We build handlers for metrology tools that measure silicon wafers and photomasks. Each handler needs a wafer prealigner: a fixed station beside the robot that finds a wafer's centre and notch and turns the notch to a given angle. Masks must also be put down there and come to rest square.

1. Wafers are 200 mm, notched, 0.725 mm thick (SEMI M1), and arrive up to 10 mm off centre. Report the centre within 0.1 mm and set the notch within 0.1 degree, in 5 s. The robot corrects the centre at pick-up.
2. Masks are 152 x 152 x 6.35 mm (SEMI P1), lowered within 2 mm of true. They must settle within 1 mm and 1 degree, touched only within 10 mm of their edges, with 6 mm free under the pattern.
3. The host loads one wafer or one mask at a time, and must be told which is there.
4. The wafer hand has two fingers with 80 mm between them and comes from one side. It serves wafers 140 to 185 mm above the mounting plate. Cables and hose arrive on the opposite side.
5. Room: 300 x 300 mm, 235 mm high with a mask in place. One person lifts the unit out, so 6 kg at most.
6. It stands on a steel plate with four M6 threads on a 150 mm square. The plate may be 1 mm out of level across them; the unit is levelled in place.
7. Supplies: 24 V DC, 2 A at most, and RS-232, each on a 9-pin D-sub; vacuum 41 kPa below atmosphere, 10 l/min at most, by 4 mm tube.
8. It works in a cleanroom. Wear dust must stay away from the wafer, and charge must drain from wafers and masks.
9. If power fails, the wafer must come free. A wafer that slips must stay on the unit.
10. We need 60 a year. This is a premium product: accuracy and cleanliness come before cost. The maker is a small precision machine shop with no budget for moulds or dies; one fitter builds each unit.

---

### What an off-centre wafer asks for

With the wafer 10 mm off centre, its edge swings between radii of 90 and 110 mm, and the notch reaches 1 mm further in. The sensor must therefore see at least 21 mm. Five seconds leave about one for the measuring turn, so the axis runs at 60 rpm.

The loads are small. Wafer and rotor have about 0.0003 kg m², so reaching 60 rpm in 0.1 s takes 0.0003 x 63 = 0.019 N m. A mask weighs less than 3.5 N. Accuracy and dust shape this unit more than strength does.

### One turning axis, with the mask overhead

The robot corrects the centre, so the unit only has to turn the wafer. An X-Y stage under the chuck would add two slides for nothing. Centring jaws would touch the wafer's edge, and the notch would still need a sensor.

A mask place beside the wafer needs 220 + 152 = 372 mm, and there are 300. The mask therefore lies above the wafer: wafer plane at 165 mm, mask at 202. Four brackets hold it from outside the wafer's way. Their posts stand 234 mm apart, which leaves at least 7 mm on each side of a wafer that is 10 mm off.

### One plate between spindle and edge sensor

Any movement between spindle and edge sensor reads as a wafer error. Both sit on one aluminium deck, 267 mm square and 8 mm thick: the spindle housing hangs in a 52 mm pilot bore, and the sensor frame is dowelled on top. With the spindle on the base instead, the measuring path would run through base, side supports and two more joints.

Apart from holes and one sensor's pocket, the deck keeps its full thickness over the body and under the edge sensor's foot. Outside that it is pocketed to 4 mm between ribs, to save weight. Two side supports carry it 100 mm above the base, and the drive and controller fit between them.

### Turning without belt or gears

A belt would allow a smaller motor, but it wears, and it needs a second shaft. A frameless motor, 50 x 14 mm, drives the spindle directly. The sealed bearings and earthing contact drag an estimated 0.055 N m. With the ramp that makes 0.074, or 37% of the rated 0.2 N m.

The ball bearings stand 57 mm apart in a housing bored from one end. The upper is clamped; the lower floats under a 40 N wave washer. An encoder of 5,000 lines gives 20,000 counts, 0.018 degrees each.

### Vacuum into a turning shaft

A lip seal would rub and shed dust. Here the spindle turns in a stainless gland with 0.04 mm of air all round and, when centred, touches nothing. At worst, though, the play of bearing and gland in the housing takes 0.028 mm of that, and the errors of the bored axes the rest, so these fits must be tightened before release. The price of the gap is a steady leak, estimated at 4.4 l/min and 8.5 at worst. That air enters through two HEPA breathers, one between each bearing and the gap, so hardly any is drawn through the grease.

The chuck is 56 mm across, which leaves 12 mm to each finger of the hand, and still 2 when the hand shifts by 10 to correct the centre. Its grooves cover about 1,500 mm². At the estimated 38 kPa that the leak leaves, they hold with 1,500 x 0.038 = 57 N. With friction of 0.15 at a mean radius of 20 mm, that passes 0.17 N m, far above what the wafer needs. The motor's peak is 0.34 N m, though, so every start must be ramped.

A spring-return valve connects the chuck to the vent when its coil is dead.

### Seeing the edge

A spot sensor would need a slide to follow the edge. A line sensor needs none: 2,048 pixels of 0.014 mm span 28.7 mm. An LED at the focus of a lens sends parallel light up past the edge and lights radii from 86 to 114 mm.

The sensor frame is a U, open toward the robot. Its throat is 16 mm high, with 4 mm under the wafer and 11 above. A wafer 10 mm off centre clears the back by 7. Black anodising, a 2 mm slit and a red filter keep room light down.

### A nest that needs no drive

Each corner pad has two walls that flare outward at 30 degrees, and a ledge. The walls form a square of 152.8 mm, so a 152 mm mask settles within 0.4 mm. The flare adds 2.3 mm of catch on each side. The ledges reach at most 6.4 mm under the mask, and everything else under it stays at least 7.5 mm lower.

### Charge, wear dust and slipped wafers

Chuck and mask pads are dissipative PEEK. The wafer's charge runs through the spindle to a domed pin in its lower end. A silver-graphite contact on a bronze leaf presses there with about 0.35 N. That contact wears, so it stands in a cup, inside the body and far below the wafer.

Four catch pins, 20 mm high, stand at the deck's corners. The 195 mm between the two at each end is less than a wafer's width. Along the other two sides they stand 232 mm apart, and there the nest brackets close the way. Fragments are smaller and would pass between the pins, so fences 10 mm high run round the whole deck: a long one on three sides, two short ones beside the edge sensor, and one across each corner, inside its pin. As drawn, the gaps between them are about 0.5 mm at most, less than the wafer's 0.725. The screws' play can add 0.2 mm for each fence, so the fitter must set them with a feeler gauge. Their tops lie at 128 mm, 37 below the wafer, and the hand passes over them.

### Levelling round the bolts

Jack screws beside the mounting bolts would bend the base when the bolts are tightened. Hollow sleeves, threaded M10 x 1, put the lift on the bolt's own axis. A bolt clamps with about 6.5 kN. The base's thread, 5 mm long after its lead-in, shears over roughly π x 10 x 5 x 0.7 = 110 mm², which makes 59 MPa; 6061-T6 yields in shear at about 160.

### Processes for sixty a year

Sixty units don't pay for casting patterns or dies. The frame pieces are milled from 6061, which asks for corner radii that a cutter can leave. Round pieces are turned. The spindle is 17-4PH and the gland 303, and both are ground where the gap seal runs. The body's two covers and the sensor's cover are laser-cut and bent from 1.5 mm 5052.

Motor, encoder, bearings, optics, sensors, valve, vacuum switch, filters, fittings and connectors are bought.

### Order of assembly

1. Gland, spindle with its upper bearing, and bearing cap go into the housing from above. Wave washer, lower bearing, rotor, stator and encoder follow from below.
2. Valve block and edge sensor are built aside. They join the spindle unit, nest, pins and fences on the deck.
3. Sleeves, controller, earthing leaf and side supports go on the base.
4. The deck is lowered onto two dowels, both on the robot's side, so it fits one way only. Its plugs are pushed in through the open ends, and the covers close them.
5. The chuck goes on last.

### Check against the brief

1. Capture: met; 21 mm are needed and 28 are lit. Accuracy: to be tested. The encoder's run-out can add 0.1 degree, so the target depends on calibration. Time: to be tested; the measuring turn takes 1 s.
2. Masks: met. They settle within 0.4 mm and 0.3 degrees, or 0.6 and 0.5 for the smallest mask (151.6 mm). Catch is 2.7 mm, contact at most 6.4 mm from the edge, free height 7.5.
3. Telling wafer from mask: to be tested. Each has its own sensor, but polished silicon and clear glass are hard to detect.
4. Hand, height and connections: met; the hand clears the chuck by 2 mm at worst, and the wafer lies at 165 mm, or 167 with the sleeves fully out.
5. Size: met, at 267 x 267 mm and 211 high with a mask and the sleeves out. Mass: estimated at 4.8 kg, to be weighed.
6. Mounting and levelling: met, with 2 mm of travel. A bolt must come out while its sleeve is turned.
7. Connectors and tube: met. Current: met, 36 W / 24 V = 1.5 A. Vacuum flow: to be tested; the worst estimate is 8.5 l/min.
8. Dust and charge drain: to be tested, once the gap seal's fits are tightened. The dust cup must be wiped out when the contact is renewed.
9. Power failure: met; the valve vents and the wafer rests by its weight. Slipped wafer: to be tested. Pins and fences surround the deck, but the test must show whether fragments jump the 10 mm fences.
10. Moulds and dies: none needed. Volume: not shown; the shop's and the fitter's hours for 60 a year must be added up. Cost: not costed.

One more weak spot is service: the two controller screws beside the motor are hard to reach while the deck is on. The controller is therefore changed with the deck off. Once the covers are off and the plugs pulled, four screws free the deck. The motor lifts away with it, and all the controller's screws lie open. Spindle and edge sensor stay together on the deck.

design.py (build123d, millimetres) builds the pieces and their assembly, and ends with product, the parts list, where each made piece names the folder of its shop programs. Its other words: bodies: what moves as one, the first standing still; joins: how the copies of a body hold; joints: a tree, each at 0 in the pose drawn; after: joints that move first; lifted: off the floor for this move; stops: copies that meet at the end of a range; cables: drawn only; order: each copy with the way it comes from, and how far; show: about six seconds of the product at work; stands: false if it is held, hung or bolted down; mounted: what a wall, door or bench holds; comes_out: pulls right out; along: threaded on before the wire is fixed; part_of: the larger machine; carries: the load of its use; yearly: how many are made in a year; spec: the ratings, loads, sizes and flows of such a product; drives: what moves each axis; tools: tool points with their payload; harnesses: wires and cables with their ends, holds and runs, cut to length; tolerances: datums, sizes and fits that matter, by piece. Part 1 of 4:

FILE: design.py
"""Single-axis prealigner for 200 mm wafers, with a centring nest for six-inch masks.

It stands on its base, as in service. The spindle is the z axis, the robot comes from -x,
and the connectors and the edge sensor are at +x.
"""
import math

from build123d import *


# ---- Fits and fasteners
SLIP = 0.03  # comes off a pilot that slides into an H7 bore
BEARING_GRIP = 0.01  # k6 journals
ENCODER_SLIP = 0.01  # g5 seat, so that the scale runs true
BOND = 0.05  # play of a bonded seat
BORE_PLAY = 0.015  # G6 bore, in which the floating outer ring and the gland's h5 lands slide
BORE_LIMITS = (0.007, 0.02)  # G6 over 18 to 30, ISO 286
HOUSING_IN_LINE, GLAND_IN_LINE = 0.013, 0.01  # zones for the axes of the bores that centre the gap seal
GLASS_PLAY = 0.4
EDGE = 0.5  # chamfer on handled edges and lead-ins
BREAK = 0.3  # chamfer on milled edges
THREAD_EDGE = 0.2  # chamfer on small tapped holes
DRILL_POINT = 0.3  # length of a 118 degree point, in diameters
PITCH = {2: 0.4, 2.5: 0.45, 3: 0.5, 4: 0.7, 5: 0.8, 6: 1}
CLEAR = {2: 2.4, 2.5: 2.9, 3: 3.4, 4: 4.5, 5: 5.5, 6: 6.6}
COUNTERBORE = {2: (4.4, 2.2), 2.5: (5, 2.8), 3: (6, 3.5), 4: (8, 4.2), 5: (9.5, 5.2), 6: (11.5, 6.4)}  # diameter, depth
CAP_HEAD = {2: (3.8, 1.5), 2.5: (4.5, 2), 3: (5.5, 2.5), 4: (7, 3), 5: (8.5, 4), 6: (10, 5)}  # diameter, key
BUTTON_HEAD = {2.5: (4.7, 1.4, 1.5), 3: (5.7, 1.65, 2), 4: (7.6, 2.2, 2.5)}  # diameter, height, key
SCREWS = {
    "Base screw": ("ISO4762", 6, 16),
    "Deck screw": ("ISO4762", 5, 12),
    "Fence screw": ("ISO4762", 2, 10),
    "Post screw": ("ISO7380", 4, 16),
    "Cover screw": ("ISO7380", 3, 8),
    "Housing screw": ("ISO4762", 4, 10),
    "Bearing cap screw": ("ISO4762", 2.5, 8),
    "Motor screw": ("ISO4762", 3, 30),
    "Encoder screw": ("ISO4762", 2.5, 6),
    "Chuck screw": ("ISO4762", 3, 10),
    "Frame screw": ("ISO4762", 4, 16),
    "Optics board screw": ("ISO4762", 2, 5),
    "Sensor cover screw": ("ISO7380", 2.5, 6),
    "Presence screw": ("ISO4762", 3, 16),
    "Nest sensor screw": ("ISO4762", 2, 8),
    "Pad screw": ("ISO4762", 3, 12),
    "Manifold screw": ("ISO4762", 3, 10),
    "Valve screw": ("ISO4762", 2.5, 16),
    "Switch screw": ("ISO4762", 2.5, 20),
    "Controller screw": ("ISO4762", 3, 6),
    "Clip screw": ("ISO4762", 3, 6),
    "Tie post screw": ("ISO4762", 3, 10),
    "Earthing screw": ("ISO4762", 3, 5),
}
THREAD_DEPTH = {  # of blind holes
    "Base screw": 14, "Deck screw": 11, "Fence screw": 5, "Post screw": 9.5, "Bearing cap screw": 6, "Motor screw": 7, "Chuck screw": 6.5,
    "Optics board screw": 4, "Sensor cover screw": 5.5, "Presence screw": 6.5, "Manifold screw": 6.5, "Valve screw": 5, "Earthing screw": 5.5,
    "Nest sensor screw": 5.5, "Switch screw": 5, "Clip screw": 5.5, "Tie post screw": 6.5,
}
SET_SCREW_L = 4  # M3
FRAME_DOWEL = (4, 10)  # diameter, length
DECK_DOWEL = (3, 8)
DOWEL_TIGHT, DOWEL_FREE, DOWEL_ROOM = -0.02, 0.03, 0.8  # reamed under and over size; room behind the pin
DOWEL_SLOT_L = 5  # takes up the error in the supports' spacing
DOWEL_LEAD = 1.5  # countersinks that lead the deck onto its dowels
REAM_STOCK, REAM_RUN_OUT = 0.2, 0.6  # the drill under a reamer is so much smaller and deeper
WASHER_T = 0.5
CORD = 1.5  # all O-rings; drawn round in the grooves that squeeze them
GROOVE_W = 2

# ---- Base
BASE_W = 170
BASE_T = 10
BASE_CORNER = 6
MOUNT_PITCH = 150  # four M6 bolts of the host tool pass through the levelling sleeves
SLEEVE_D, SLEEVE_PITCH, SLEEVE_BORE = 10, 1, 6.8
SLEEVE_L = 9.5  # ends under the base's top, so that the bolt's washer (DIN 6340, 17 x 3) bears on the base
SLEEVE_SLOT = (2, 2)  # width, depth
SLEEVE_EDGE = 0.25
LEVEL_TRAVEL = 2
BASE_THREAD_L = SLEEVE_L - SLEEVE_SLOT[1] - LEVEL_TRAVEL  # ends under the slot; it bears 16 kN, and the M6 bolt gives 6.5
BLADE_ROOM = (11, BASE_T - BASE_THREAD_L)  # diameter, depth: centres a 1.6 x 10 offset screwdriver, clear of the thread
SUPPORT_SCREW_PITCH = 85
SUPPORT_PITCH = 139
STANDOFF_PITCH = 75
STANDOFF_X = STANDOFF_PITCH / 2  # middle of their pattern

# ---- Side supports and covers
SUPPORT_L, SUPPORT_T, SUPPORT_H = 104, 12, 100
SUPPORT_POCKET = (70, 58, 8)  # length, height, depth
SUPPORT_POCKET_Z, SUPPORT_POCKET_R = 42, 7
SUPPORT_DOWEL_PITCH = 50
SHEET_T, BEND_R = 1.5, 1.5
COVER_GAP = 0.3  # to base and deck
COVER_Y = (SUPPORT_PITCH + SUPPORT_T) / 2  # inner faces from here on
COVER_CORNER = 135  # x + y on the slanted faces, which leave the sleeves free
COVER_END_X = 38
FRONT_X = 82
PANEL_X = BASE_W / 2
PANEL_LIP = (84, 2)  # laps the base's edge and takes the push of the plugs
COVER_SCREW_X, COVER_HOLE = 45, 3.6
COVER_SCREW_Z = (38, 86)
VENT_L, VENT_W, VENT_PITCH, VENT_COUNT, VENT_Z = 22, 3, 7, 11, 30

# ---- Deck
DECK_W, DECK_D = 267, 329  # a square whose corners lie on a circle
DECK_T = 8
DECK_Z = BASE_T + SUPPORT_H
DECK_TOP = DECK_Z + DECK_T
DECK_RIM, END_RIM = 5, 8  # wider at the two ends, where no tongues back the fence screws
POCKET_DEPTH = 4
POCKET_R, POCKET_FLOOR_R = 4, 1
WIDE_RIB, THIN_RIB, SLANT_RIB = 10, 5, 6
CORNER_LAND = (100, 85)  # inner corner of the land under each catch pin and corner fence
PIN_X, PIN_Y = 121, 102.5
NEST_X, NEST_Y = 77, 114  # screws of the nest brackets, each on a tongue from the rim
FENCE_Y = 130.5
SENSOR_LAND_X, ROOF_MARGIN = 105, 2
GROMMET_X, GROMMET_WELL_D = 72, 23
GROMMET_HOLE, GROMMET_BORE, GROMMET_D = 19, 16, 21.5  # its bore passes the line sensor's plug, 14.5 across the corners
GROMMET_WEB, GROMMET_LIP, GROMMET_BARB = 3, 2, 0.3

# ---- Fences, catch pins and mask nest
FENCE_L, FENCE_T, FENCE_H, FENCE_CORNER = 184, 5, 10, 4
END_FENCE_L, END_FENCE_PITCH = 70.5, 50  # ends 0.5 from the sensor frame
END_FENCE_Y = (FENCE_L - END_FENCE_L) / 2
CORNER_FENCE_L, CORNER_FENCE_PITCH, CORNER_FENCE_R = 56, 8, 150  # so far from the axis it passes inside the catch pin, and its ends lap the other fences
CORNER_FENCE_CHAMFER = 3  # keeps it off the nest brackets
PIN_D, PIN_H, PIN_TIP = 10, 20, 2.5
MASK_Z = 202  # underside of a mask in the nest
MASK_NEST = 152.8  # mask nest for the 152 x 152 x 6.35 mask (SEMI P1)
PAD_W, PAD_L, PAD_H = 12, 30, 10
PAD_Y = 70  # inner end
PAD_LEDGE, PAD_SHOULDER, PAD_FLARE = 4, 2, 30
PAD_R, PAD_RELIEF_D, PAD_FLARE_R = 2, 5, 1
PAD_SCREW_Y, PAD_DOWEL_PITCH = 89, 14
PAD_KEY = 2.5  # the outer dowel stands so far outboard: a swapped or turned pad can't be screwed on
BRACKET_H = MASK_Z - PAD_LEDGE - DECK_TOP
BRACKET_TOE, BRACKET_HEEL, BRACKET_FOOT_H = 16, 13, 14  # from its screw
BRACKET_W, BRACKET_POST, BRACKET_ARM, BRACKET_REACH = 18, 10, 8, 36
BRACKET_INNER_R, BRACKET_OUTER_R = 6.5, 14
BRACKET_DOWEL_Y = (-11.5, 8.5)

# ---- Wafer and chuck
WAFER_D, WAFER_T, NOTCH = 200, 0.725, 1  # SEMI M1
WAFER_OFFSET, NOTCH_ANGLE = 6, 235  # as the robot has set it down
WAFER_Z = 165
CHUCK_D, CHUCK_T, CHUCK_RIM_T = 56, 8, 4
CHUCK_SKIRT_D, CHUCK_SKIRT_H = 40, 6
CHUCK_WELL_D, CHUCK_RINGS, CHUCK_GROOVE_W, CHUCK_GROOVE_DEPTH = 26, (36, 48), 3, 0.6
CHUCK_LAND_R, CHUCK_LAND_EDGE = 1, 0.2  # corners and edges of the lands
CHUCK_PORT, CHUCK_PCD = 4, 17
CHUCK_SEAL, CHUCK_SEAL_DEPTH = 24, 1.15

# ---- Spindle and bearings
UPPER_BEARING = (17, 35, 10)  # 6003-2RS: bore, outside, width
LOWER_BEARING = (12, 28, 8)  # 6001-2RS
RACE_W, RACE_DEPTH = 2, 0.6  # ball track
UPPER_BEARING_Z, LOWER_BEARING_Z = 132, 76
UPPER_BEARING_TOP = UPPER_BEARING_Z + UPPER_BEARING[2]
LOWER_BEARING_TOP = LOWER_BEARING_Z + LOWER_BEARING[2]
SPINDLE_Z, SPINDLE_TOP = 24, WAFER_Z - CHUCK_T
HEAD_D, HEAD_H, SHOULDER_D = 30, 11, 21
LAND_D, LAND_TOP = 15, UPPER_BEARING_Z - 2  # turns in the gland without touching it
LAND_LEAD_D, LAND_LEAD_L = 14.2, 1.5
TAIL_D, TAIL_FLAT = 8, 0.5
SPINDLE_BORE = 8.5
UNDERCUT, UNDERCUT_W = 0.5, 1.1  # the grinding wheel's run-out at each bearing's shoulder
CENTRE_D, CENTRE_DEPTH, CENTRE_CONE = 2.5, 7.5, 1.2  # 60 degree centres; the cone is so much wider than its hole
CENTRE_SLOPE = math.tan(math.radians(30))
THREAD_PITCH, THREAD_L, RELIEF_D, RELIEF_W = 1, 10, 10.5, 2
KEY_W, KEY_L, KEY_DEPTH, KEY_Z = 3, 10, 1.8, 68  # DIN 6885 A, one size under the shaft's, to leave the hub's nose a wall
KEYWAY_R = LOWER_BEARING[0] / 2 + 1.4  # its floor in the hub
NUT_D, NUT_H, NUT_SCREW_Z = 22, 8, 3.5
WAVE_OD, WAVE_ID, WAVE_T, WAVE_H = 27.6, 23, 0.3, 1.4  # 2.6 high when free, 40 N as fitted

# ---- Spindle housing and gap seal
HOUSING_D, HOUSING_Z, HOUSING_TOP = 66, LOWER_BEARING_Z, UPPER_BEARING_TOP + 1
FLANGE_D, FLANGE_T, FLANGE_PCD = 84, 8, 75
PILOT_D, PILOT_LEAD, NOSE_D, SPIGOT_H = 52, 1, 51, 2
CAP_T, CAP_PCD, CAP_GAP, CAP_PLAY = 6, 43, 0.5, 0.1
CAP_DRAW = 0.4  # to the housing, so that the cap bears on the outer ring; the stack under it may be 0.27 short
CAP_Z = HOUSING_TOP + CAP_DRAW
PORT_Z, PORT_FACE_Y, PORT_DEPTH, PASSAGE_D = 95, 26, 5.5, 2.5  # M5 ports
PORT_FLAT_W, PORT_FLAT_R, SPANNER_ROOM = 42, 7, 12  # the flat ends so far over the port, and runs out downward
GLAND_Z = LOWER_BEARING_TOP + WAVE_H
GLAND_FLANGE_T, GLAND_FLANGE_PLAY, GLAND_RECESS_D, GLAND_RECESS_H = 3, 0.2, 29, 1
GLAND_MOUTH_D, GLAND_LEAD = 19, 3
SEAL_GAP = 0.04  # all round the spindle, for 19 on each side of the ring channel; both faces are ground
CHANNEL_Z, CHANNEL_W, CHANNEL_D = 107, 4, 17.5
BORE_Z = CHANNEL_Z - 2  # end of the spindle's bore
GLAND_LANDS, GLAND_STEP_Z = (LOWER_BEARING[1], 30), 111  # lower, upper: the lower O-ring passes the port in the wider bore, untouched
BORE_STEP_Z, BORE_STEP_L = 91, 2.5  # the cone under the port that closes that ring
GLAND_SEALS, SEAL_Z = (25, 27), (88.5, 115)  # bores and heights of the O-rings
SEAL_DEPTH = 1.2  # 20% squeeze
NECK_D, NECK_Z, NECK_HOLE_PCD = 22, 124, 25  # under the gland's flange: it leads the upper breather's air to the gap at every angle
BORE_MOUTH_D, BORE_MOUTH_Z, BORE_MOUTH_L = 31, 122, 1.5  # the upper O-ring passes that breather's hole untouched, and this cone closes it
BREATHER_SEATS = ((HOUSING_D, 85), (NOSE_D, 125.5))  # housing's diameter, height: one between each bearing and the gap
BREATHER_SPOT_D, BREATHER_SPOT_DEPTH = 10, 1
BREATHER_D, BREATHER_L, BREATHER_GASKET = 12, 26, (8, 1.5)

# ---- Motor and encoder
STATOR_D, STATOR_BORE, STATOR_H, STATOR_RIM, STATOR_SLOTS = 50, 35, 14, 1.6, 18
WINDING_H, HALL_H, LEAD_R, LEAD_L = 4, 2.5, 21.1, 1
HALL_LEAD_PITCH = 1.4
ROTOR_D, ROTOR_BORE, ROTOR_H, ROTOR_POLES = 33.8, 26, 16, 20
STATOR_Z = 54
ROTOR_Z = STATOR_Z - (ROTOR_H - STATOR_H) / 2
THREAD_Z = ROTOR_Z - NUT_H - THREAD_PITCH
HUB_COLLAR_D, HUB_NOSE_D, HUB_NOSE_H = 29, 17, 3
CUP_Z, CUP_FLOOR, CUP_BORE, CUP_HOLE, CUP_PCD, CUP_SCREW_SINK = 44, 4, 48.4, 25, 58, 8
LEAD_SLOT_W, LEAD_SLOT_ANGLE = 5, 60
ENCODER_D, ENCODER_H, ENCODER_PCD, ENCODER_EAR_T = 36, 14, 46, 2
ENCODER_HUB_D, ENCODER_COLLAR_D, ENCODER_CABLE_ANGLE = 11, 16, 35
ENCODER_BOSS, ENCODER_SOCKET = (12, 5, 4), (7.5, 3.25, 3)  # width, height, depth; for a JST GH plug of 5 ways
ENCODER_SET_Z = SPINDLE_Z + 3
ENCODER_LINES = 5000

# ---- Earthing of the spindle (x from its axis)
DOME_D, DOME_H, DOME_SHANK_L = 4.4, 1.5, 6  # round-headed grooved pin, ISO 8746, in the spindle's lower centre
DOME_RIDGE_D, DOME_TIP_L = 2.7, 0.75
DOME_GRIP = 0.02  # the pressed grooves swell the shank so far over its hole
CONTACT_D, CONTACT_H, CONTACT_SHANK_D, CONTACT_SHANK_L = 6, 1.5, 1.5, 1
CONTACT_Z = SPINDLE_Z - DOME_H - CONTACT_H  # its flat face meets the dome on the axis, wherever the leaf lies
LEAF_T, LEAF_W, LEAF_R, LEAF_HOLE = 0.4, 8, 1, 1.6
LEAF_REACH, LEAF_FOOT, LEAF_H = 38, 41, CONTACT_Z - BASE_T
LEAF_SCREW_X, LEAF_SCREW_HOLE = (-74, -44), 3.2  # close holes, far apart: they aim the leaf within 0.4
LEAF_FREE = 5  # degrees that it leans back when free: it carries the dust cup and presses with 0.35 N
DUST_CUP_D, DUST_CUP_H, DUST_CUP_WALL, DUST_CUP_HOLE = 24, 5, 1, CONTACT_D + 0.1

# ---- Edge sensor (x from the beam, z from the deck's top)
BEAM_X = WAFER_D / 2
FRAME_W, FRAME_H = 42, 75
FRAME_FRONT, FRAME_THROAT, FRAME_BACK, FRAME_NOSE = -22, 17, 30, -43
LOWER_ARM_H, LOWER_ARM_ROOF, UPPER_ARM_Z, THROAT_R = 43, 1.5, 59, 4.5
FOOT_FRONT, FOOT_BACK, FOOT_W, FOOT_T, FOOT_R = -42, 5, 62, 9, 4
FOOT_SCREW_X, FOOT_DOWEL_X, FOOT_HOLE_Y = (-34, -2), -18, 26
DUCT_W, DUCT_H, DUCT_DEPTH = 20, 6, 6
DUCT_LANE = -6  # y of the loom, which passes beside the lamp's plug
DUCT_CHAMFER = 2.5  # takes the corner between the two ducts off, for the loom's bend
DUCT_CLIP_Z, DUCT_CLIP_PLAY = 35, 1
SLIT_L, SLIT_W = 30, 13
BAFFLE_W = 2  # the upper slit: through it the pixels see, mirrored in the wafer, only the black arm and not the room
LENS_D, LENS_EDGE, LENS_T, LENS_FOCUS = 30, 1.2, 11.9, 18  # focus behind the flat face
LENS_CLEAR_D, LENS_PLAY = 28, 0.1
DUST_GLASS_D, DUST_GLASS_T = 32, 1
FILTER_GLASS = (40, 13.5, 1)
LENS_ROOM = (DUST_GLASS_D + GLASS_PLAY, LOWER_ARM_H - LOWER_ARM_ROOF)  # diameter, depth
BARREL_D, BARREL_Z, BARREL_FLOOR, BARREL_STOP_D, LENS_SEAT = 34, 9, 5, 10, 1.5
LED_H = 1
LENS_Z = BARREL_Z + LED_H + LENS_FOCUS
BARREL_SET_Z = 19
BOARD_T = 1.6
LAMP_BOARD_D, LAMP_SCREW_PITCH = 28, 19
LINE_SENSOR = (41.6, 9.6, 4.4)  # 22-pin DIP
PIXELS, PIXEL = 2048, 0.014
DIP_PITCH, DIP_ROWS, DIP_COUNT, DIP_HOLE = 2.54, 10.16, 11, 0.8
SENSOR_BOARD, SENSOR_BOARD_R, SENSOR_BOARD_PLAY = (48, 28), 3, 2
SENSOR_BOARD_Z = 67
SENSOR_SCREW_PITCH = (38, 21)
SENSOR_WELL, SENSOR_POCKET_R = (46, 14, 6), 3.5
LID_FRONT, LID_SCREW_X, LID_SCREW_Z, LID_SCREW_PITCH = -28, -12, 16, 36

# ---- Nest sensor, in the nose of the sensor frame
NEST_SENSOR = (14.5, 13, 3.5)
NEST_SENSOR_X, NEST_SENSOR_Z = (FRAME_NOSE + LID_FRONT) / 2, 71
NEST_HOLE_BACK, NEST_HOLE_PITCH = 2.5, 8  # from its middle
NEST_SEAT_W, NEST_NOTCH_W = 20, 4

# ---- Presence sensor
PRESENCE = (20, 31, 10.8)  # depth, length, thickness
PRESENCE_LENS = (18.5, 8)
PRESENCE_HOLE_BACK, PRESENCE_HOLE_PITCH = 14, 25.4
PRESENCE_OUTLET_BACK, PRESENCE_OUTLET_D, PRESENCE_OUTLET_L = 6, 6, 4  # the sleeve of its moulded-in cable
PRESENCE_Y = -(SUPPORT_PITCH - SUPPORT_T - PRESENCE[2]) / 2
PRESENCE_POCKET, PRESENCE_POCKET_X, PRESENCE_POCKET_R = (54, 15, 6.4), 8, 3  # under the deck, for the sensor and the bend of its cable
PRESENCE_OPENING, PRESENCE_FLARE = (21, 9), 1  # no pane or wall stands before the lens
GASKET, GASKET_OPENING, GASKET_R, GASKET_SQUEEZE = (30, 14, 2), (19, 8.4), 1, 0.6
GASKET_Z = DECK_Z + PRESENCE_POCKET[2] - GASKET[2]
PRESENCE_Z = GASKET_Z + GASKET_SQUEEZE  # its lens

# ---- Vacuum circuit
TUBE_D, TUBE_INSERT = 4, 15
ELBOW_H, ELBOW_REACH, FITTING_H, FITTING_D = 12, 18.5, 16.7, 9.8
PORT_STUD_L, PORT_HEXAGON_H = 4, 4
RELEASE_D, RELEASE_T, RELEASE_NECK_D, RELEASE_H = 8, 1.1, 6, 2.2  # release ring of a push-in fitting
LINE_Y = PORT_FACE_Y + ELBOW_H
MANIFOLD_L, MANIFOLD_W, MANIFOLD_H, MANIFOLD_X = 28, 16, 26, 70
MANIFOLD_SCREW_PITCH, MANIFOLD_SCREW_Y = 18, 3
VALVE_X, SWITCH_X = 3, -4  # from the manifold's middle
VALVE_W, VALVE_T, VALVE_H, VALVE_COIL_H = 15, 12, 22, 22
VALVE_PORT_D, VALVE_PORT_PITCH, VALVE_STROKE, SPOOL_D, SPOOL_L = 2, 4, 2.5, 4, 16
SPOOL_WAIST_D, SPOOL_WAIST_L = 1.5, 2 * VALVE_PORT_PITCH + VALVE_PORT_D - VALVE_STROKE  # uncovers a whole port at each end of the stroke
VALVE_SCREW_PITCH, VALVE_SCREW_Z = 10, 8  # above the middle port
VALVE_PORT_Z = (-VALVE_PORT_PITCH, 0, VALVE_PORT_PITCH)  # supply, chuck, vent
AIR_FILTER_D, AIR_FILTER_L, AIR_FILTER_Z = 7, 10, 5
GALLERY_RUN_OUT = VALVE_PORT_D / 2 + 0.25
INLET_Z = PORT_Z - VALVE_PORT_PITCH
INLET_HOLE = 13
SWITCH, SWITCH_SCREW_PITCH, SWITCH_PORT_D = (10, 15, 16), 10, 1.5  # flanged: its two screws keep the trimmer toward the panel
TRIMMER_Z, TRIMMER_HOLE = 74, 8  # the switch's set point is turned through the panel

# ---- Controller and connectors
STANDOFF_AF, STANDOFF_H, STANDOFF_STUD, STANDOFF_DEPTH = 5.5, 6, 6, 4.5
CONTROLLER_Z = BASE_T + STANDOFF_H
CONTROLLER_TOP = CONTROLLER_Z + BOARD_T
CONTROLLER, CONTROLLER_R = (94, 86), 2
DSUB_Y = 17
DSUB_POST_PITCH = 25  # 9-pin D-sub, IEC 60807-3, posts 4-40 UNC
DSUB_FLANGE = (30.8, 12.5)
DSUB_SHELL = {"plug": (17.7, 9.1), "socket": (16.3, 7.9)}
DSUB_SHELL_L, DSUB_BODY_L = 6, 12.7
DSUB_CUTOUT, DSUB_POST_HOLE, DSUB_FLANK = (19, 10.6, 3), 3.1, 10
DSUB_PIN_PITCH, DSUB_ROW_PITCH, DSUB_TAIL_BACK, DSUB_TAIL_HOLE = 2.77, 2.84, 9.6, 1
DSUB_X = PANEL_X - DSUB_TAIL_BACK - STANDOFF_X  # middle of its tails, on the controller
DSUB_Z = CONTROLLER_TOP + DSUB_FLANGE[1] / 2
POST_AF, POST_L, POST_STUD, POST_THREAD, POST_PITCH = 4.75, 4.8, 6, 2.84, 0.635
JST = {"XH": (2.5, 1), "PH": (2, 0.8)}  # pitch, hole
HEADERS = {  # series, ways, x and y on the controller; no two take the same plug
    "Motor": ("XH", 3, -14, -38), "Presence": ("XH", 4, 12, -38), "Encoder": ("XH", 5, -4, 36), "Valve": ("XH", 2, 28.5, 29),
    "Hall": ("PH", 5, -21, 39.5), "Vacuum": ("PH", 3, 27, 38), "Line sensor": ("PH", 6, 25, 0), "Lamp": ("PH", 2, 29, 7.5),
    "Nest": ("PH", 4, 8.5, 28.5),
}
SENSOR_HEADER_X, LAMP_HEADER_X = 17.5, -6.5  # JST GH, side entry
M2_BOARD_HOLE, M3_BOARD_HOLE = 2.2, 3.2

# ---- Wiring
PRESENCE_CABLE_D, NEST_CABLE_D, SWITCH_CABLE_D, VIDEO_CABLE_D = 4, 2.5, 2.5, 1.2
LOOM_D = 4.6  # the edge sensor's wires in their braid
SCREEN_END = (28, -1, 60)  # of the video lead, in the sensor frame
VALVE_LEAD_PITCH = 2
CABLE_CLIP_D, LEAD_CLIP_D = 4, 3
CLIP_T, CLIP_W, CLIP_REACH = 0.8, 8, 6.5  # from its screw to the cable
LEAD_CLIP_ANGLE, LEAD_CLIP_SKEW = -65, 45  # its screw on the motor housing's floor; its eye, from the way straight out of the slot
TIE_POST_D, TIE_POST_L, TIE_POST_Y = 10, 36, -16.5
TIE_GROOVE_D, TIE_GROOVE_W, TIE_DROP = 9, 10, 28  # the tie stands so far under the deck

UP = (Align.CENTER, Align.CENTER, Align.MIN)
DOWN = (Align.CENTER, Align.CENTER, Align.MAX)
CUT = Mode.SUBTRACT


# ---------------------------------------------------------------- patterns and features

def grid(pitch_x, pitch_y, x=0):
    """The four corners of a rectangle about (x, 0)."""
    return [(x + i * pitch_x / 2, j * pitch_y / 2) for j in (-1, 1) for i in (-1, 1)]


def polar(radius, angle):
    return radius * math.cos(math.radians(angle)), radius * math.sin(math.radians(angle))


def bolt_circle(pcd, count, start=45):
    return [polar(pcd / 2, start + k * 360 / count) for k in range(count)]


def facing(point, way):
    """A place on a face whose outward normal is way."""
    return Plane(point, x_dir=(0, 1, 0) if way[0] else (1, 0, 0), z_dir=way).location


def on_top(points, z):
    return [Pos(x, y, z) for x, y in points]


def underneath(points, z):
    return [facing((x, y, z), (0, 0, -1)) for x, y in points]


def half_section(points, z0=0):
    """Half the section of a turned piece, from (diameter, height) pairs; z0 becomes its origin."""
    with BuildSketch(Plane.XZ) as section:
        with BuildLine():
            Polyline([(d / 2, z - z0) for d, z in points], close=True)
        make_face()
    return section.sketch


def groove(face_d, root_d, z, width):
    """The four corners of a turned groove, rising."""
    return [(face_d, z - width / 2), (root_d, z - width / 2), (root_d, z + width / 2), (face_d, z + width / 2)]


def undercut(journal_d, shoulder_z):
    return groove(journal_d, journal_d - UNDERCUT, shoulder_z - UNDERCUT_W / 2, UNDERCUT_W)[:3]


def flat_hole(d, depth):
    Cylinder(d / 2, depth, align=DOWN, mode=CUT)


def blind_hole(d, depth):
    flat_hole(d, depth)
    with Locations((0, 0, -depth)):
        Cone(0, d / 2, DRILL_POINT * d, align=DOWN, mode=CUT)


def tapped_hole(m, depth):
    flat_hole(m, depth)
    blind_hole(m - PITCH[m], depth + 3 * PITCH[m])


def counterbored_hole(m, through):
    flat_hole(CLEAR[m], through)
    flat_hole(*COUNTERBORE[m])


def screw_hole(name):
    tapped_hole(SCREWS[name][1], THREAD_DEPTH[name])


def dowel_hole(dowel, fit):
    flat_hole(dowel[0] + fit, dowel[1] / 2 + DOWEL_ROOM)
    blind_hole(dowel[0] - REAM_STOCK, dowel[1] / 2 + DOWEL_ROOM + REAM_RUN_OUT)


def countersink(d, size):
    Cone(d / 2, d / 2 + size, size, align=DOWN, mode=CUT)


def hexagon(across_flats, z=0):
    with BuildSketch(Plane.XY.offset(z)) as outline:
        RegularPolygon(across_flats / 2, 6, major_radius=False)
    return outline.sketch


def d_shape(width, height, radius):
    """The outline of a D-sub shell, wide side up."""
    lean = math.tan(math.radians(DSUB_FLANK))
    top = width / 2 + radius * lean
    with BuildSketch() as outline:
        Polygon((top, height / 2), (-top, height / 2), (height * lean - top, -height / 2), (top - height * lean, -height / 2), align=None)
        fillet(outline.vertices(), radius)
    return outline.sketch


SLEEVES = grid(MOUNT_PITCH, MOUNT_PITCH)
SUPPORT_SCREWS = grid(SUPPORT_SCREW_PITCH, SUPPORT_PITCH)
SUPPORT_ENDS = bolt_circle(SUPPORT_SCREW_PITCH, 2, 0)
SUPPORT_DOWEL_HOLES = bolt_circle(SUPPORT_DOWEL_PITCH, 2, 0)
BASE_DOWELS = grid(SUPPORT_DOWEL_PITCH, SUPPORT_PITCH)
SUPPORT_DOWELS = BASE_DOWELS[::2]  # on the robot's side only, so that the deck goes on one way
LEAF_SCREWS = [(x, 0) for x in LEAF_SCREW_X]
STANDOFFS = grid(STANDOFF_PITCH, STANDOFF_PITCH, STANDOFF_X)
CATCH_PINS = grid(2 * PIN_X, 2 * PIN_Y)
BRACKETS = grid(2 * NEST_X, 2 * NEST_Y)
BRACKET_DOWELS = [point for y in BRACKET_DOWEL_Y for point in grid(2 * NEST_X, 2 * (NEST_Y + y))]
PAD_SCREWS = grid(2 * NEST_X, 2 * PAD_SCREW_Y)
PAD_DOWEL_PAIR = [(0, PAD_SCREW_Y - PAD_DOWEL_PITCH / 2), (PAD_KEY, PAD_SCREW_Y + PAD_DOWEL_PITCH / 2)]
PAD_DOWELS = [point for x, y in PAD_DOWEL_PAIR for point in grid(2 * (NEST_X + x), 2 * y)]
FENCE_SCREW_X = (-NEST_X, 0, NEST_X)
END_FENCE_HOLES = bolt_circle(END_FENCE_PITCH, 2, 0)
CORNER_FENCE_HOLES = bolt_circle(CORNER_FENCE_PITCH, 2, 0)
CORNER_NEAR, CORNER_FAR = [(CORNER_FENCE_R + side * CORNER_FENCE_PITCH / 2) / math.sqrt(2) for side in (-1, 1)]
FENCE_SCREWS = [
    *[(x, y) for y in (-FENCE_Y, FENCE_Y) for x in FENCE_SCREW_X],
    *[(-FENCE_Y, y) for y in FENCE_SCREW_X],
    *[(FENCE_Y, side * END_FENCE_Y + x) for side in (-1, 1) for x, _ in END_FENCE_HOLES],
    *grid(2 * CORNER_NEAR, 2 * CORNER_FAR), *grid(2 * CORNER_FAR, 2 * CORNER_NEAR)]
FLANGE_SCREWS = bolt_circle(FLANGE_PCD, 4)
CAP_SCREWS = bolt_circle(CAP_PCD, 4)
CUP_SCREWS = bolt_circle(CUP_PCD, 4)
NECK_HOLES = bolt_circle(NECK_HOLE_PCD, 4)
CHUCK_SCREWS = bolt_circle(CHUCK_PCD, 3, 60)
ENCODER_SCREWS = bolt_circle(ENCODER_PCD, 2, 0)
LEAD_CLIP_SCREWS = bolt_circle(CUP_PCD, 2, LEAD_CLIP_ANGLE)
CHUCK_SPOKES = range(0, 360, 120)
NUT_SCREW_ANGLES = range(0, 360, 120)
PHASE_LEADS = [polar(LEAD_R, 180 + (k + 0.5) * 360 / STATOR_SLOTS) for k in (-1, 0, 1)]
FOOT_SCREWS = [(x, y) for x in FOOT_SCREW_X for y in (-FOOT_HOLE_Y, FOOT_HOLE_Y)]
FOOT_DOWELS = [(FOOT_DOWEL_X, y) for y in (-FOOT_HOLE_Y, FOOT_HOLE_Y)]
LAMP_SCREWS = bolt_circle(LAMP_SCREW_PITCH, 2, 90)
SENSOR_SCREWS = grid(*SENSOR_SCREW_PITCH)
NEST_SENSOR_SCREWS = [(NEST_HOLE_BACK, side * NEST_HOLE_PITCH / 2) for side in (-1, 1)]
MANIFOLD_SCREWS = [(side * MANIFOLD_SCREW_PITCH / 2, MANIFOLD_SCREW_Y) for side in (-1, 1)]
SWITCH_SCREWS = [(0, side * SWITCH_SCREW_PITCH / 2) for side in (-1, 1)]
VALVE_SCREW_X = (-VALVE_SCREW_PITCH / 2, VALVE_SCREW_PITCH / 2)
PRESENCE_SCREW_X = (-PRESENCE_HOLE_PITCH / 2, PRESENCE_HOLE_PITCH / 2)
DSUB_POSTS = (-DSUB_POST_PITCH / 2, DSUB_POST_PITCH / 2)
DSUB_CONTACTS = [((k - 4) * DSUB_PIN_PITCH / 2, (-1) ** k * DSUB_ROW_PITCH / 2) for k in range(9)]

SUPPORT_COVER_HOLES = [facing((x, -SUPPORT_T / 2, z - BASE_T), (0, -1, 0)) for x in (-COVER_SCREW_X, COVER_SCREW_X) for z in COVER_SCREW_Z]
SUPPORT_SENSOR_HOLES = [facing((x, SUPPORT_T / 2, PRESENCE_Z - PRESENCE_HOLE_BACK - BASE_T), (0, 1, 0)) for x in PRESENCE_SCREW_X]
BRACKET_FOOT_DOWEL_HOLES = underneath([(0, y) for y in BRACKET_DOWEL_Y], 0)
BRACKET_ARM_DOWEL_HOLES = on_top(sorted({(hand * x, y - NEST_Y) for x, y in PAD_DOWEL_PAIR for hand in (-1, 1)}), BRACKET_H)  # for either pad
BRACKET_ARM_HOLE = Pos(0, PAD_SCREW_Y - NEST_Y, BRACKET_H)
PAD_DOWEL_HOLES = underneath([(x, y - PAD_Y) for x, y in PAD_DOWEL_PAIR], 0)
PAD_HOLE = Pos(0, PAD_SCREW_Y - PAD_Y, PAD_H)
PAD_CORNER = (MASK_NEST / 2 - NEST_X, MASK_NEST / 2 - PAD_Y)
VALVE_HOLES = [facing((VALVE_X + x, -MANIFOLD_W / 2, VALVE_SCREW_Z), (0, -1, 0)) for x in VALVE_SCREW_X]
VALVE_PORTS = [facing((VALVE_X, -MANIFOLD_W / 2, z), (0, -1, 0)) for z in VALVE_PORT_Z]
SWITCH_PORT = facing((SWITCH_X, 0, DECK_Z - PORT_Z - MANIFOLD_H), (0, 0, -1))
SWITCH_HOLES = [SWITCH_PORT * place for place in on_top(SWITCH_SCREWS, 0)]
AIR_FILTER_PORT = facing((VALVE_X, MANIFOLD_W / 2, AIR_FILTER_Z), (0, 1, 0))

BREATHER_PLACES = [facing((BREATHER_SPOT_DEPTH - d / 2, 0, z), (-1, 0, 0)) for d, z in BREATHER_SEATS]
MOTOR_PLACE = Pos(0, 0, STATOR_Z + STATOR_H) * Rot(0, 0, 90) * Rot(180, 0, 0)  # leads down
NUT_PLACE = facing((0, 0, ROTOR_Z), (0, 0, -1))
SENSOR_PLACE = Pos(BEAM_X, 0, DECK_TOP)
NEST_SENSOR_PLACE = Pos(NEST_SENSOR_X, 0, NEST_SENSOR_Z)  # on the sensor frame
PRESENCE_PLACE = Plane((0, PRESENCE_Y + PRESENCE[2] / 2, PRESENCE_Z), x_dir=(0, 0, 1), z_dir=(0, -1, 0)).location
PRESENCE_OUTLET = facing((-PRESENCE_OUTLET_BACK, -PRESENCE[1] / 2, PRESENCE[2] / 2), (0, -1, 0))  # on the sensor
ENCODER_MOUTH = Rot(0, 0, ENCODER_CABLE_ANGLE) * facing(((ENCODER_D + ENCODER_BOSS[2]) / 2, 0, -ENCODER_H / 2), (1, 0, 0))  # on its case
PRESENCE_CLIP = facing((COVER_SCREW_X, (SUPPORT_T - SUPPORT_PITCH) / 2, COVER_SCREW_Z[1]), (0, 1, 0))  # on the inner end of a cover screw's hole
DUCT_CLIP = facing((FRAME_BACK - DUCT_DEPTH, DUCT_LANE - CLIP_REACH, DUCT_CLIP_Z), (1, 0, 0)) * Rot(0, 0, 180)  # on the sensor frame
DUCT_CHAMFER_ENDS = [(FRAME_BACK - DUCT_DEPTH, side * (DUCT_W / 2 - DUCT_CHAMFER - 2 * EDGE), DUCT_H - EDGE) for side in (-1, 1)]
CABLE_CLIPS = [PRESENCE_CLIP, SENSOR_PLACE * DUCT_CLIP]
LEAD_CLIPS = [place * Rot(0, 0, turn - LEAD_CLIP_SKEW) for place, turn in zip(underneath(LEAD_CLIP_SCREWS, CUP_Z), (0, 180))]  # phase leads, Hall leads
TIE_POST_PLACE = facing((GROMMET_X, TIE_POST_Y, DECK_Z), (0, 0, -1))
MANIFOLD_PLACE = Pos(MANIFOLD_X, LINE_Y, PORT_Z)
SWITCH_PLACE = MANIFOLD_PLACE * SWITCH_PORT
VALVE_PLACE = MANIFOLD_PLACE * Pos(VALVE_X, -MANIFOLD_W / 2, 0)


def cover_screw_places(ends, y):
    return [facing((end * COVER_SCREW_X, side * y, z), (0, side, 0)) for side in (-1, 1) for end in ends for z in COVER_SCREW_Z]


def nut_screw_places(radius):
    """On the axes of the lock nut's three radial screws."""
    return [Rot(0, 0, angle) * facing((radius, 0, NUT_SCREW_Z), (1, 0, 0)) for angle in NUT_SCREW_ANGLES]


def lid_screw_places(lift):
    """Two screws on the sensor frame's top and two on its back, lift off its faces."""
    sides = (-LID_SCREW_PITCH / 2, LID_SCREW_PITCH / 2)
    return [Pos(LID_SCREW_X, y, FRAME_H + lift) for y in sides] + [facing((FRAME_BACK + lift, y, LID_SCREW_Z), (1, 0, 0)) for y in sides]


# ---------------------------------------------------------------- frame and covers

def make_base_plate():
    with BuildPart() as plate:
        with BuildSketch() as outline:
            Rectangle(BASE_W, BASE_W)
            chamfer(outline.vertices(), BASE_CORNER)
        extrude(amount=BASE_T)
        chamfer(plate.edges().filter_by(Plane.XY), BREAK)
        with Locations(underneath(SLEEVES, 0)):
            flat_hole(SLEEVE_D, BASE_T)
            countersink(SLEEVE_D, EDGE)
        with Locations(on_top(SLEEVES, BASE_T)):
            flat_hole(*BLADE_ROOM)
            countersink(BLADE_ROOM[0], BREAK)
        with Locations(underneath(SUPPORT_SCREWS, 0)):
            counterbored_hole(6, BASE_T)
            countersink(COUNTERBORE[6][0], BREAK)
        with Locations(underneath(STANDOFFS, 0)):
            flat_hole(3, BASE_T)
            countersink(3, THREAD_EDGE)
        with Locations(on_top(BASE_DOWELS, BASE_T)):
            dowel_hole(FRAME_DOWEL, DOWEL_TIGHT)
        with Locations(on_top(LEAF_SCREWS, BASE_T)):
            screw_hole("Earthing screw")
    return plate.part


def make_levelling_sleeve():
    """A hollow jack screw: turned by its slot, then clamped by the bolt through it."""
    section = half_section([
        (SLEEVE_BORE + 2 * SLEEVE_EDGE, 0), (SLEEVE_D - 2 * SLEEVE_EDGE, 0), (SLEEVE_D, SLEEVE_EDGE),
        (SLEEVE_D, SLEEVE_L), (SLEEVE_BORE, SLEEVE_L), (SLEEVE_BORE, SLEEVE_EDGE)])
    with BuildPart() as sleeve:
        revolve(section, Axis.Z)
        with Locations((0, 0, SLEEVE_L)):
            Box(2 * SLEEVE_D, *SLEEVE_SLOT, align=DOWN, mode=CUT)
    return sleeve.part


def make_side_support():
    """Its pocketed face, +y, looks into the body."""
    with BuildPart() as support:
        Box(SUPPORT_L, SUPPORT_T, SUPPORT_H, align=UP)
        with BuildSketch(Plane(facing((0, SUPPORT_T / 2, SUPPORT_POCKET_Z), (0, 1, 0)))):
            RectangleRounded(*SUPPORT_POCKET[:2], SUPPORT_POCKET_R)
        extrude(amount=-SUPPORT_POCKET[2], mode=CUT)
        with Locations(underneath(SUPPORT_ENDS, 0)):
            screw_hole("Base screw")
        with Locations(on_top(SUPPORT_ENDS, SUPPORT_H)):
            screw_hole("Deck screw")
        with Locations(underneath(SUPPORT_DOWEL_HOLES, 0)):
            dowel_hole(FRAME_DOWEL, DOWEL_FREE)
        with Locations(on_top(SUPPORT_DOWEL_HOLES, SUPPORT_H)):
            dowel_hole(FRAME_DOWEL, DOWEL_TIGHT)
        with Locations(SUPPORT_COVER_HOLES):
            flat_hole(3, SUPPORT_T)
        with Locations(SUPPORT_SENSOR_HOLES):
            screw_hole("Presence screw")
    return support.part


def cover_section(face_x):
    """A cover's sheet from above: a flat face, two slants, and a flange on each side support."""
    with BuildSketch(Plane.XY.offset(BASE_T + COVER_GAP)) as section:
        for out, mode in ((SHEET_T, Mode.ADD), (0, CUT)):
            x, y, corner = face_x + out, COVER_Y + out, COVER_CORNER + out * math.sqrt(2)
            half = [(x, corner - x), (corner - y, y), (COVER_END_X, y)]
            with BuildSketch(mode=mode) as outline:
                Polygon(*[(u, -v) for u, v in reversed(half)], *half, align=None)
                fillet(outline.vertices().sort_by(Axis.X)[2:], BEND_R + out)
    return section.sketch


def make_front_cover():
    """Drawn toward +x. Its vents let the body breathe low down, far under the wafer."""
    with BuildPart() as cover:
        extrude(cover_section(FRONT_X), SUPPORT_H - 2 * COVER_GAP)
        with Locations(cover_screw_places([1], COVER_Y + SHEET_T)):
            flat_hole(COVER_HOLE, SHEET_T)
        with BuildSketch(Plane(facing((FRONT_X, 0, VENT_Z), (1, 0, 0)))):
            with GridLocations(VENT_PITCH, 0, VENT_COUNT, 1):
                SlotOverall(VENT_L, VENT_W, rotation=90)
        extrude(amount=SHEET_T, mode=CUT)
    return cover.part


def make_connector_panel():
    cutout = d_shape(*DSUB_CUTOUT)
    with BuildPart() as panel:
        extrude(cover_section(PANEL_X), SUPPORT_H - 2 * COVER_GAP)
        with Locations((PANEL_X + SHEET_T / 2, 0, BASE_T + COVER_GAP)):
            Box(SHEET_T, *PANEL_LIP, align=DOWN)
        with Locations(cover_screw_places([1], COVER_Y + SHEET_T)):
            flat_hole(COVER_HOLE, SHEET_T)
        with BuildSketch(Plane.YZ.offset(PANEL_X)):
            with Locations((-DSUB_Y, DSUB_Z), (DSUB_Y, DSUB_Z)):
                add(cutout)
                with GridLocations(DSUB_POST_PITCH, 0, 2, 1):
                    Circle(DSUB_POST_HOLE / 2)
            with Locations((LINE_Y, INLET_Z)):
                Circle(INLET_HOLE / 2)
            with Locations((LINE_Y, TRIMMER_Z)):
                Circle(TRIMMER_HOLE / 2)
        extrude(amount=SHEET_T, mode=CUT)
    return panel.part


def deck_pockets():
    """The deck's underside less its rim, ribs, tongues and lands."""
    body_x, body_y = PANEL_X + ROOF_MARGIN, COVER_Y + ROOF_MARGIN
    with BuildSketch() as pockets:
        Circle(DECK_D / 2 - DECK_RIM)
        Rectangle(DECK_W - 2 * END_RIM, DECK_W - 2 * DECK_RIM, mode=Mode.INTERSECT)
        Rectangle(WIDE_RIB, DECK_W, mode=CUT)
        Rectangle(DECK_W, THIN_RIB, mode=CUT)
        for side in (-1, 1):
            Rectangle(DECK_D, SLANT_RIB, rotation=side * math.degrees(math.atan2(PIN_Y, PIN_X)), mode=CUT)
        with Locations(grid(DECK_W, DECK_W)):
            Rectangle(DECK_W - 2 * CORNER_LAND[0], DECK_W - 2 * CORNER_LAND[1], mode=CUT)
        with Locations(grid(2 * NEST_X, DECK_W)):
            Rectangle(WIDE_RIB, DECK_W - 2 * NEST_Y + WIDE_RIB, mode=CUT)
        with BuildSketch(mode=CUT) as roof:  # the land that closes the body
            Rectangle(2 * body_x, 2 * body_y)
            chamfer(roof.vertices(), PANEL_X + COVER_Y - COVER_CORNER)
        Rectangle(SENSOR_LAND_X, FOOT_W, align=(Align.MIN, Align.CENTER), mode=CUT)
        fillet(pockets.vertices(), POCKET_R)
    return pockets.sketch

def make_deck():
    with BuildPart() as deck:
        with BuildSketch() as outline:
            Circle(DECK_D / 2)
            Rectangle(DECK_W, DECK_W, mode=Mode.INTERSECT)
            fillet(outline.vertices(), POCKET_R + DECK_RIM)
        extrude(amount=DECK_T)
        extrude(deck_pockets(), POCKET_DEPTH, dir=(0, 0, 1), mode=CUT)
        fillet(deck.edges().filter_by_position(Axis.Z, POCKET_DEPTH - 0.1, POCKET_DEPTH + 0.1), POCKET_FLOOR_R)
        rims = deck.edges().group_by(Axis.Z)
        chamfer(rims[0] + rims[-1], BREAK)
        with Locations(underneath(FENCE_SCREWS, 0)):
            counterbored_hole(2, DECK_T)
        with Locations(underneath(CATCH_PINS + BRACKETS, 0)):
            flat_hole(CLEAR[4], DECK_T)
        # Seats of spindle, supports, manifold and sensors
        with Locations(underneath([(0, 0)], 0)):
            flat_hole(PILOT_D, DECK_T)
            countersink(PILOT_D, EDGE)
        with Locations(on_top(FLANGE_SCREWS, DECK_T)):
            counterbored_hole(4, DECK_T)
        with Locations(on_top(SUPPORT_SCREWS, DECK_T)):
            counterbored_hole(5, DECK_T)
        with Locations((*SUPPORT_DOWELS[0], DECK_T)):
            flat_hole(FRAME_DOWEL[0] + DOWEL_FREE, DECK_T)
        with BuildSketch(Plane((*SUPPORT_DOWELS[1], 0))):
            SlotOverall(DOWEL_SLOT_L, FRAME_DOWEL[0] + DOWEL_FREE, rotation=90)
        extrude(amount=DECK_T, mode=CUT)
        with Locations(underneath(SUPPORT_DOWELS, 0)):
            countersink(FRAME_DOWEL[0], DOWEL_LEAD)
        with Locations(on_top(BRACKET_DOWELS, DECK_T)):
            dowel_hole(DECK_DOWEL, DOWEL_TIGHT)
        with Locations((MANIFOLD_X, LINE_Y, DECK_T)), Locations(MANIFOLD_SCREWS):
            counterbored_hole(3, DECK_T)
        with Locations((BEAM_X, 0, DECK_T)):
            with Locations(FOOT_SCREWS):
                flat_hole(4, DECK_T)
            with Locations(FOOT_DOWELS):
                dowel_hole(DECK_DOWEL, DOWEL_TIGHT)
        with Locations((GROMMET_X, 0, DECK_T)):
            flat_hole(GROMMET_HOLE, DECK_T)
            flat_hole(GROMMET_WELL_D, DECK_T - GROMMET_WEB)
            countersink(GROMMET_WELL_D, EDGE)
        with Locations((GROMMET_X, TIE_POST_Y, DECK_T)):
            counterbored_hole(3, DECK_T)
        with BuildSketch(Plane((PRESENCE_POCKET_X, PRESENCE_Y, 0))):
            RectangleRounded(*PRESENCE_POCKET[:2], PRESENCE_POCKET_R)
        extrude(amount=PRESENCE_POCKET[2], mode=CUT)
        with BuildSketch(Plane((0, PRESENCE_Y, 0))):
            RectangleRounded(*PRESENCE_OPENING, PRESENCE_POCKET_R)
        extrude(amount=DECK_T, mode=CUT)
        chamfer(deck.edges(Select.LAST).group_by(Axis.Z)[-1], PRESENCE_FLARE)
    return deck.part


def make_sensor_gasket():
    """Closes the deck round the presence sensor's lens."""
    with BuildPart() as gasket:
        with BuildSketch():
            RectangleRounded(*GASKET[:2], GASKET_R)
            RectangleRounded(*GASKET_OPENING, GASKET_R, mode=CUT)
        extrude(amount=GASKET[2])
    return gasket.part


def make_fence():
    """With the catch pins it keeps a dropped wafer on the deck."""
    with BuildPart() as fence:
        Box(FENCE_L, FENCE_T, FENCE_H, align=UP)
        chamfer(fence.edges().filter_by(Axis.Y).group_by(Axis.Z)[-1], FENCE_CORNER)
        with Locations(underneath([(x, 0) for x in FENCE_SCREW_X], 0)):
            screw_hole("Fence screw")
    return fence.part


def make_end_fence():
    """One stands on each side of the edge sensor."""
    with BuildPart() as fence:
        Box(END_FENCE_L, FENCE_T, FENCE_H, align=UP)
        chamfer(fence.edges().filter_by(Axis.Y).group_by(Axis.Z)[-1], BREAK)
        with Locations(underneath(END_FENCE_HOLES, 0)):
            screw_hole("Fence screw")
    return fence.part


def make_corner_fence():
    """Closes a corner of the deck, inside the catch pin. Its chamfered side, +y, looks to the spindle."""
    with BuildPart() as fence:
        Box(CORNER_FENCE_L, FENCE_T, FENCE_H, align=UP)
        chamfer(fence.edges().filter_by(Axis.Z).group_by(Axis.Y)[-1], CORNER_FENCE_CHAMFER)
        with Locations(underneath(CORNER_FENCE_HOLES, 0)):
            screw_hole("Fence screw")
    return fence.part


def make_catch_pin():
    with BuildPart() as pin:
        Cylinder(PIN_D / 2, PIN_H, align=UP)
        chamfer(pin.edges().sort_by(Axis.Z)[-1], PIN_TIP)
        with Locations(underneath([(0, 0)], 0)):
            screw_hole("Post screw")
    return pin.part


def make_nest_bracket():
    """Its post stands clear of the wafer's path; its arm reaches along -y to a corner of the mask."""
    throat, arm_z = BRACKET_HEEL - BRACKET_POST, BRACKET_H - BRACKET_ARM
    with BuildPart() as bracket:
        with BuildSketch(Plane.YZ) as side:
            Polygon((-BRACKET_TOE, 0), (BRACKET_HEEL, 0), (BRACKET_HEEL, BRACKET_H), (-BRACKET_REACH, BRACKET_H), (-BRACKET_REACH, arm_z),
                    (throat, arm_z), (throat, BRACKET_FOOT_H), (-BRACKET_TOE, BRACKET_FOOT_H), align=None)
            fillet(side.vertices().filter_by_position(Axis.X, throat, throat), BRACKET_INNER_R)
            fillet(side.vertices().group_by(Axis.X)[-1].sort_by(Axis.Y)[-1], BRACKET_OUTER_R)
            fillet(side.vertices().filter_by_position(Axis.X, -BRACKET_TOE, -BRACKET_TOE).sort_by(Axis.Y)[-1], BRACKET_INNER_R)
        extrude(amount=BRACKET_W / 2, both=True)
        with Locations(underneath([(0, 0)], 0)):
            screw_hole("Post screw")
        with Locations(BRACKET_FOOT_DOWEL_HOLES):
            dowel_hole(DECK_DOWEL, DOWEL_FREE)
        with Locations(BRACKET_ARM_DOWEL_HOLES):
            dowel_hole(DECK_DOWEL, DOWEL_TIGHT)
        with Locations(BRACKET_ARM_HOLE):
            flat_hole(3, BRACKET_ARM)
    return bracket.part


def make_right_mask_pad():
    """A mask's corner slides down the two flared walls onto the ledge, which touches only its border."""
    with BuildPart() as pad:
        Box(PAD_W, PAD_L, PAD_H, align=(Align.CENTER, Align.MIN, Align.MIN))
        fillet(pad.edges().filter_by(Axis.Z).group_by(Axis.Y)[-1], PAD_R)
        with Locations((*PAD_CORNER, PAD_LEDGE)):
            Box(PAD_W, PAD_W, PAD_H, align=(Align.MAX, Align.MAX, Align.MIN), mode=CUT)
            Cylinder(PAD_RELIEF_D / 2, PAD_H, align=UP, mode=CUT)
        with BuildSketch(Plane((*PAD_CORNER, PAD_LEDGE + PAD_SHOULDER))):
            RectangleRounded(PAD_W, PAD_W, PAD_FLARE_R, align=Align.MAX)
        extrude(amount=PAD_H - PAD_LEDGE, taper=-PAD_FLARE, mode=CUT)
        with Locations(PAD_HOLE):
            counterbored_hole(3, PAD_H)
        with Locations(PAD_DOWEL_HOLES):
            dowel_hole(DECK_DOWEL, DOWEL_FREE)
    return pad.part


def make_left_mask_pad():
    with BuildPart() as pad:
        add(make_right_mask_pad())
        mirror(about=Plane.YZ, mode=Mode.REPLACE)
    return pad.part


# ---------------------------------------------------------------- spindle

def port_flat():
    """The elbow's seat, with room for a spanner from below and from both sides."""
    with BuildSketch(Plane.XZ.offset(-PORT_FACE_Y)) as flat:
        with Locations((0, PORT_Z + SPANNER_ROOM - HOUSING_Z)):
            RectangleRounded(PORT_FLAT_W, PORT_FLAT_W, PORT_FLAT_R, align=(Align.CENTER, Align.MAX))
    return flat.sketch
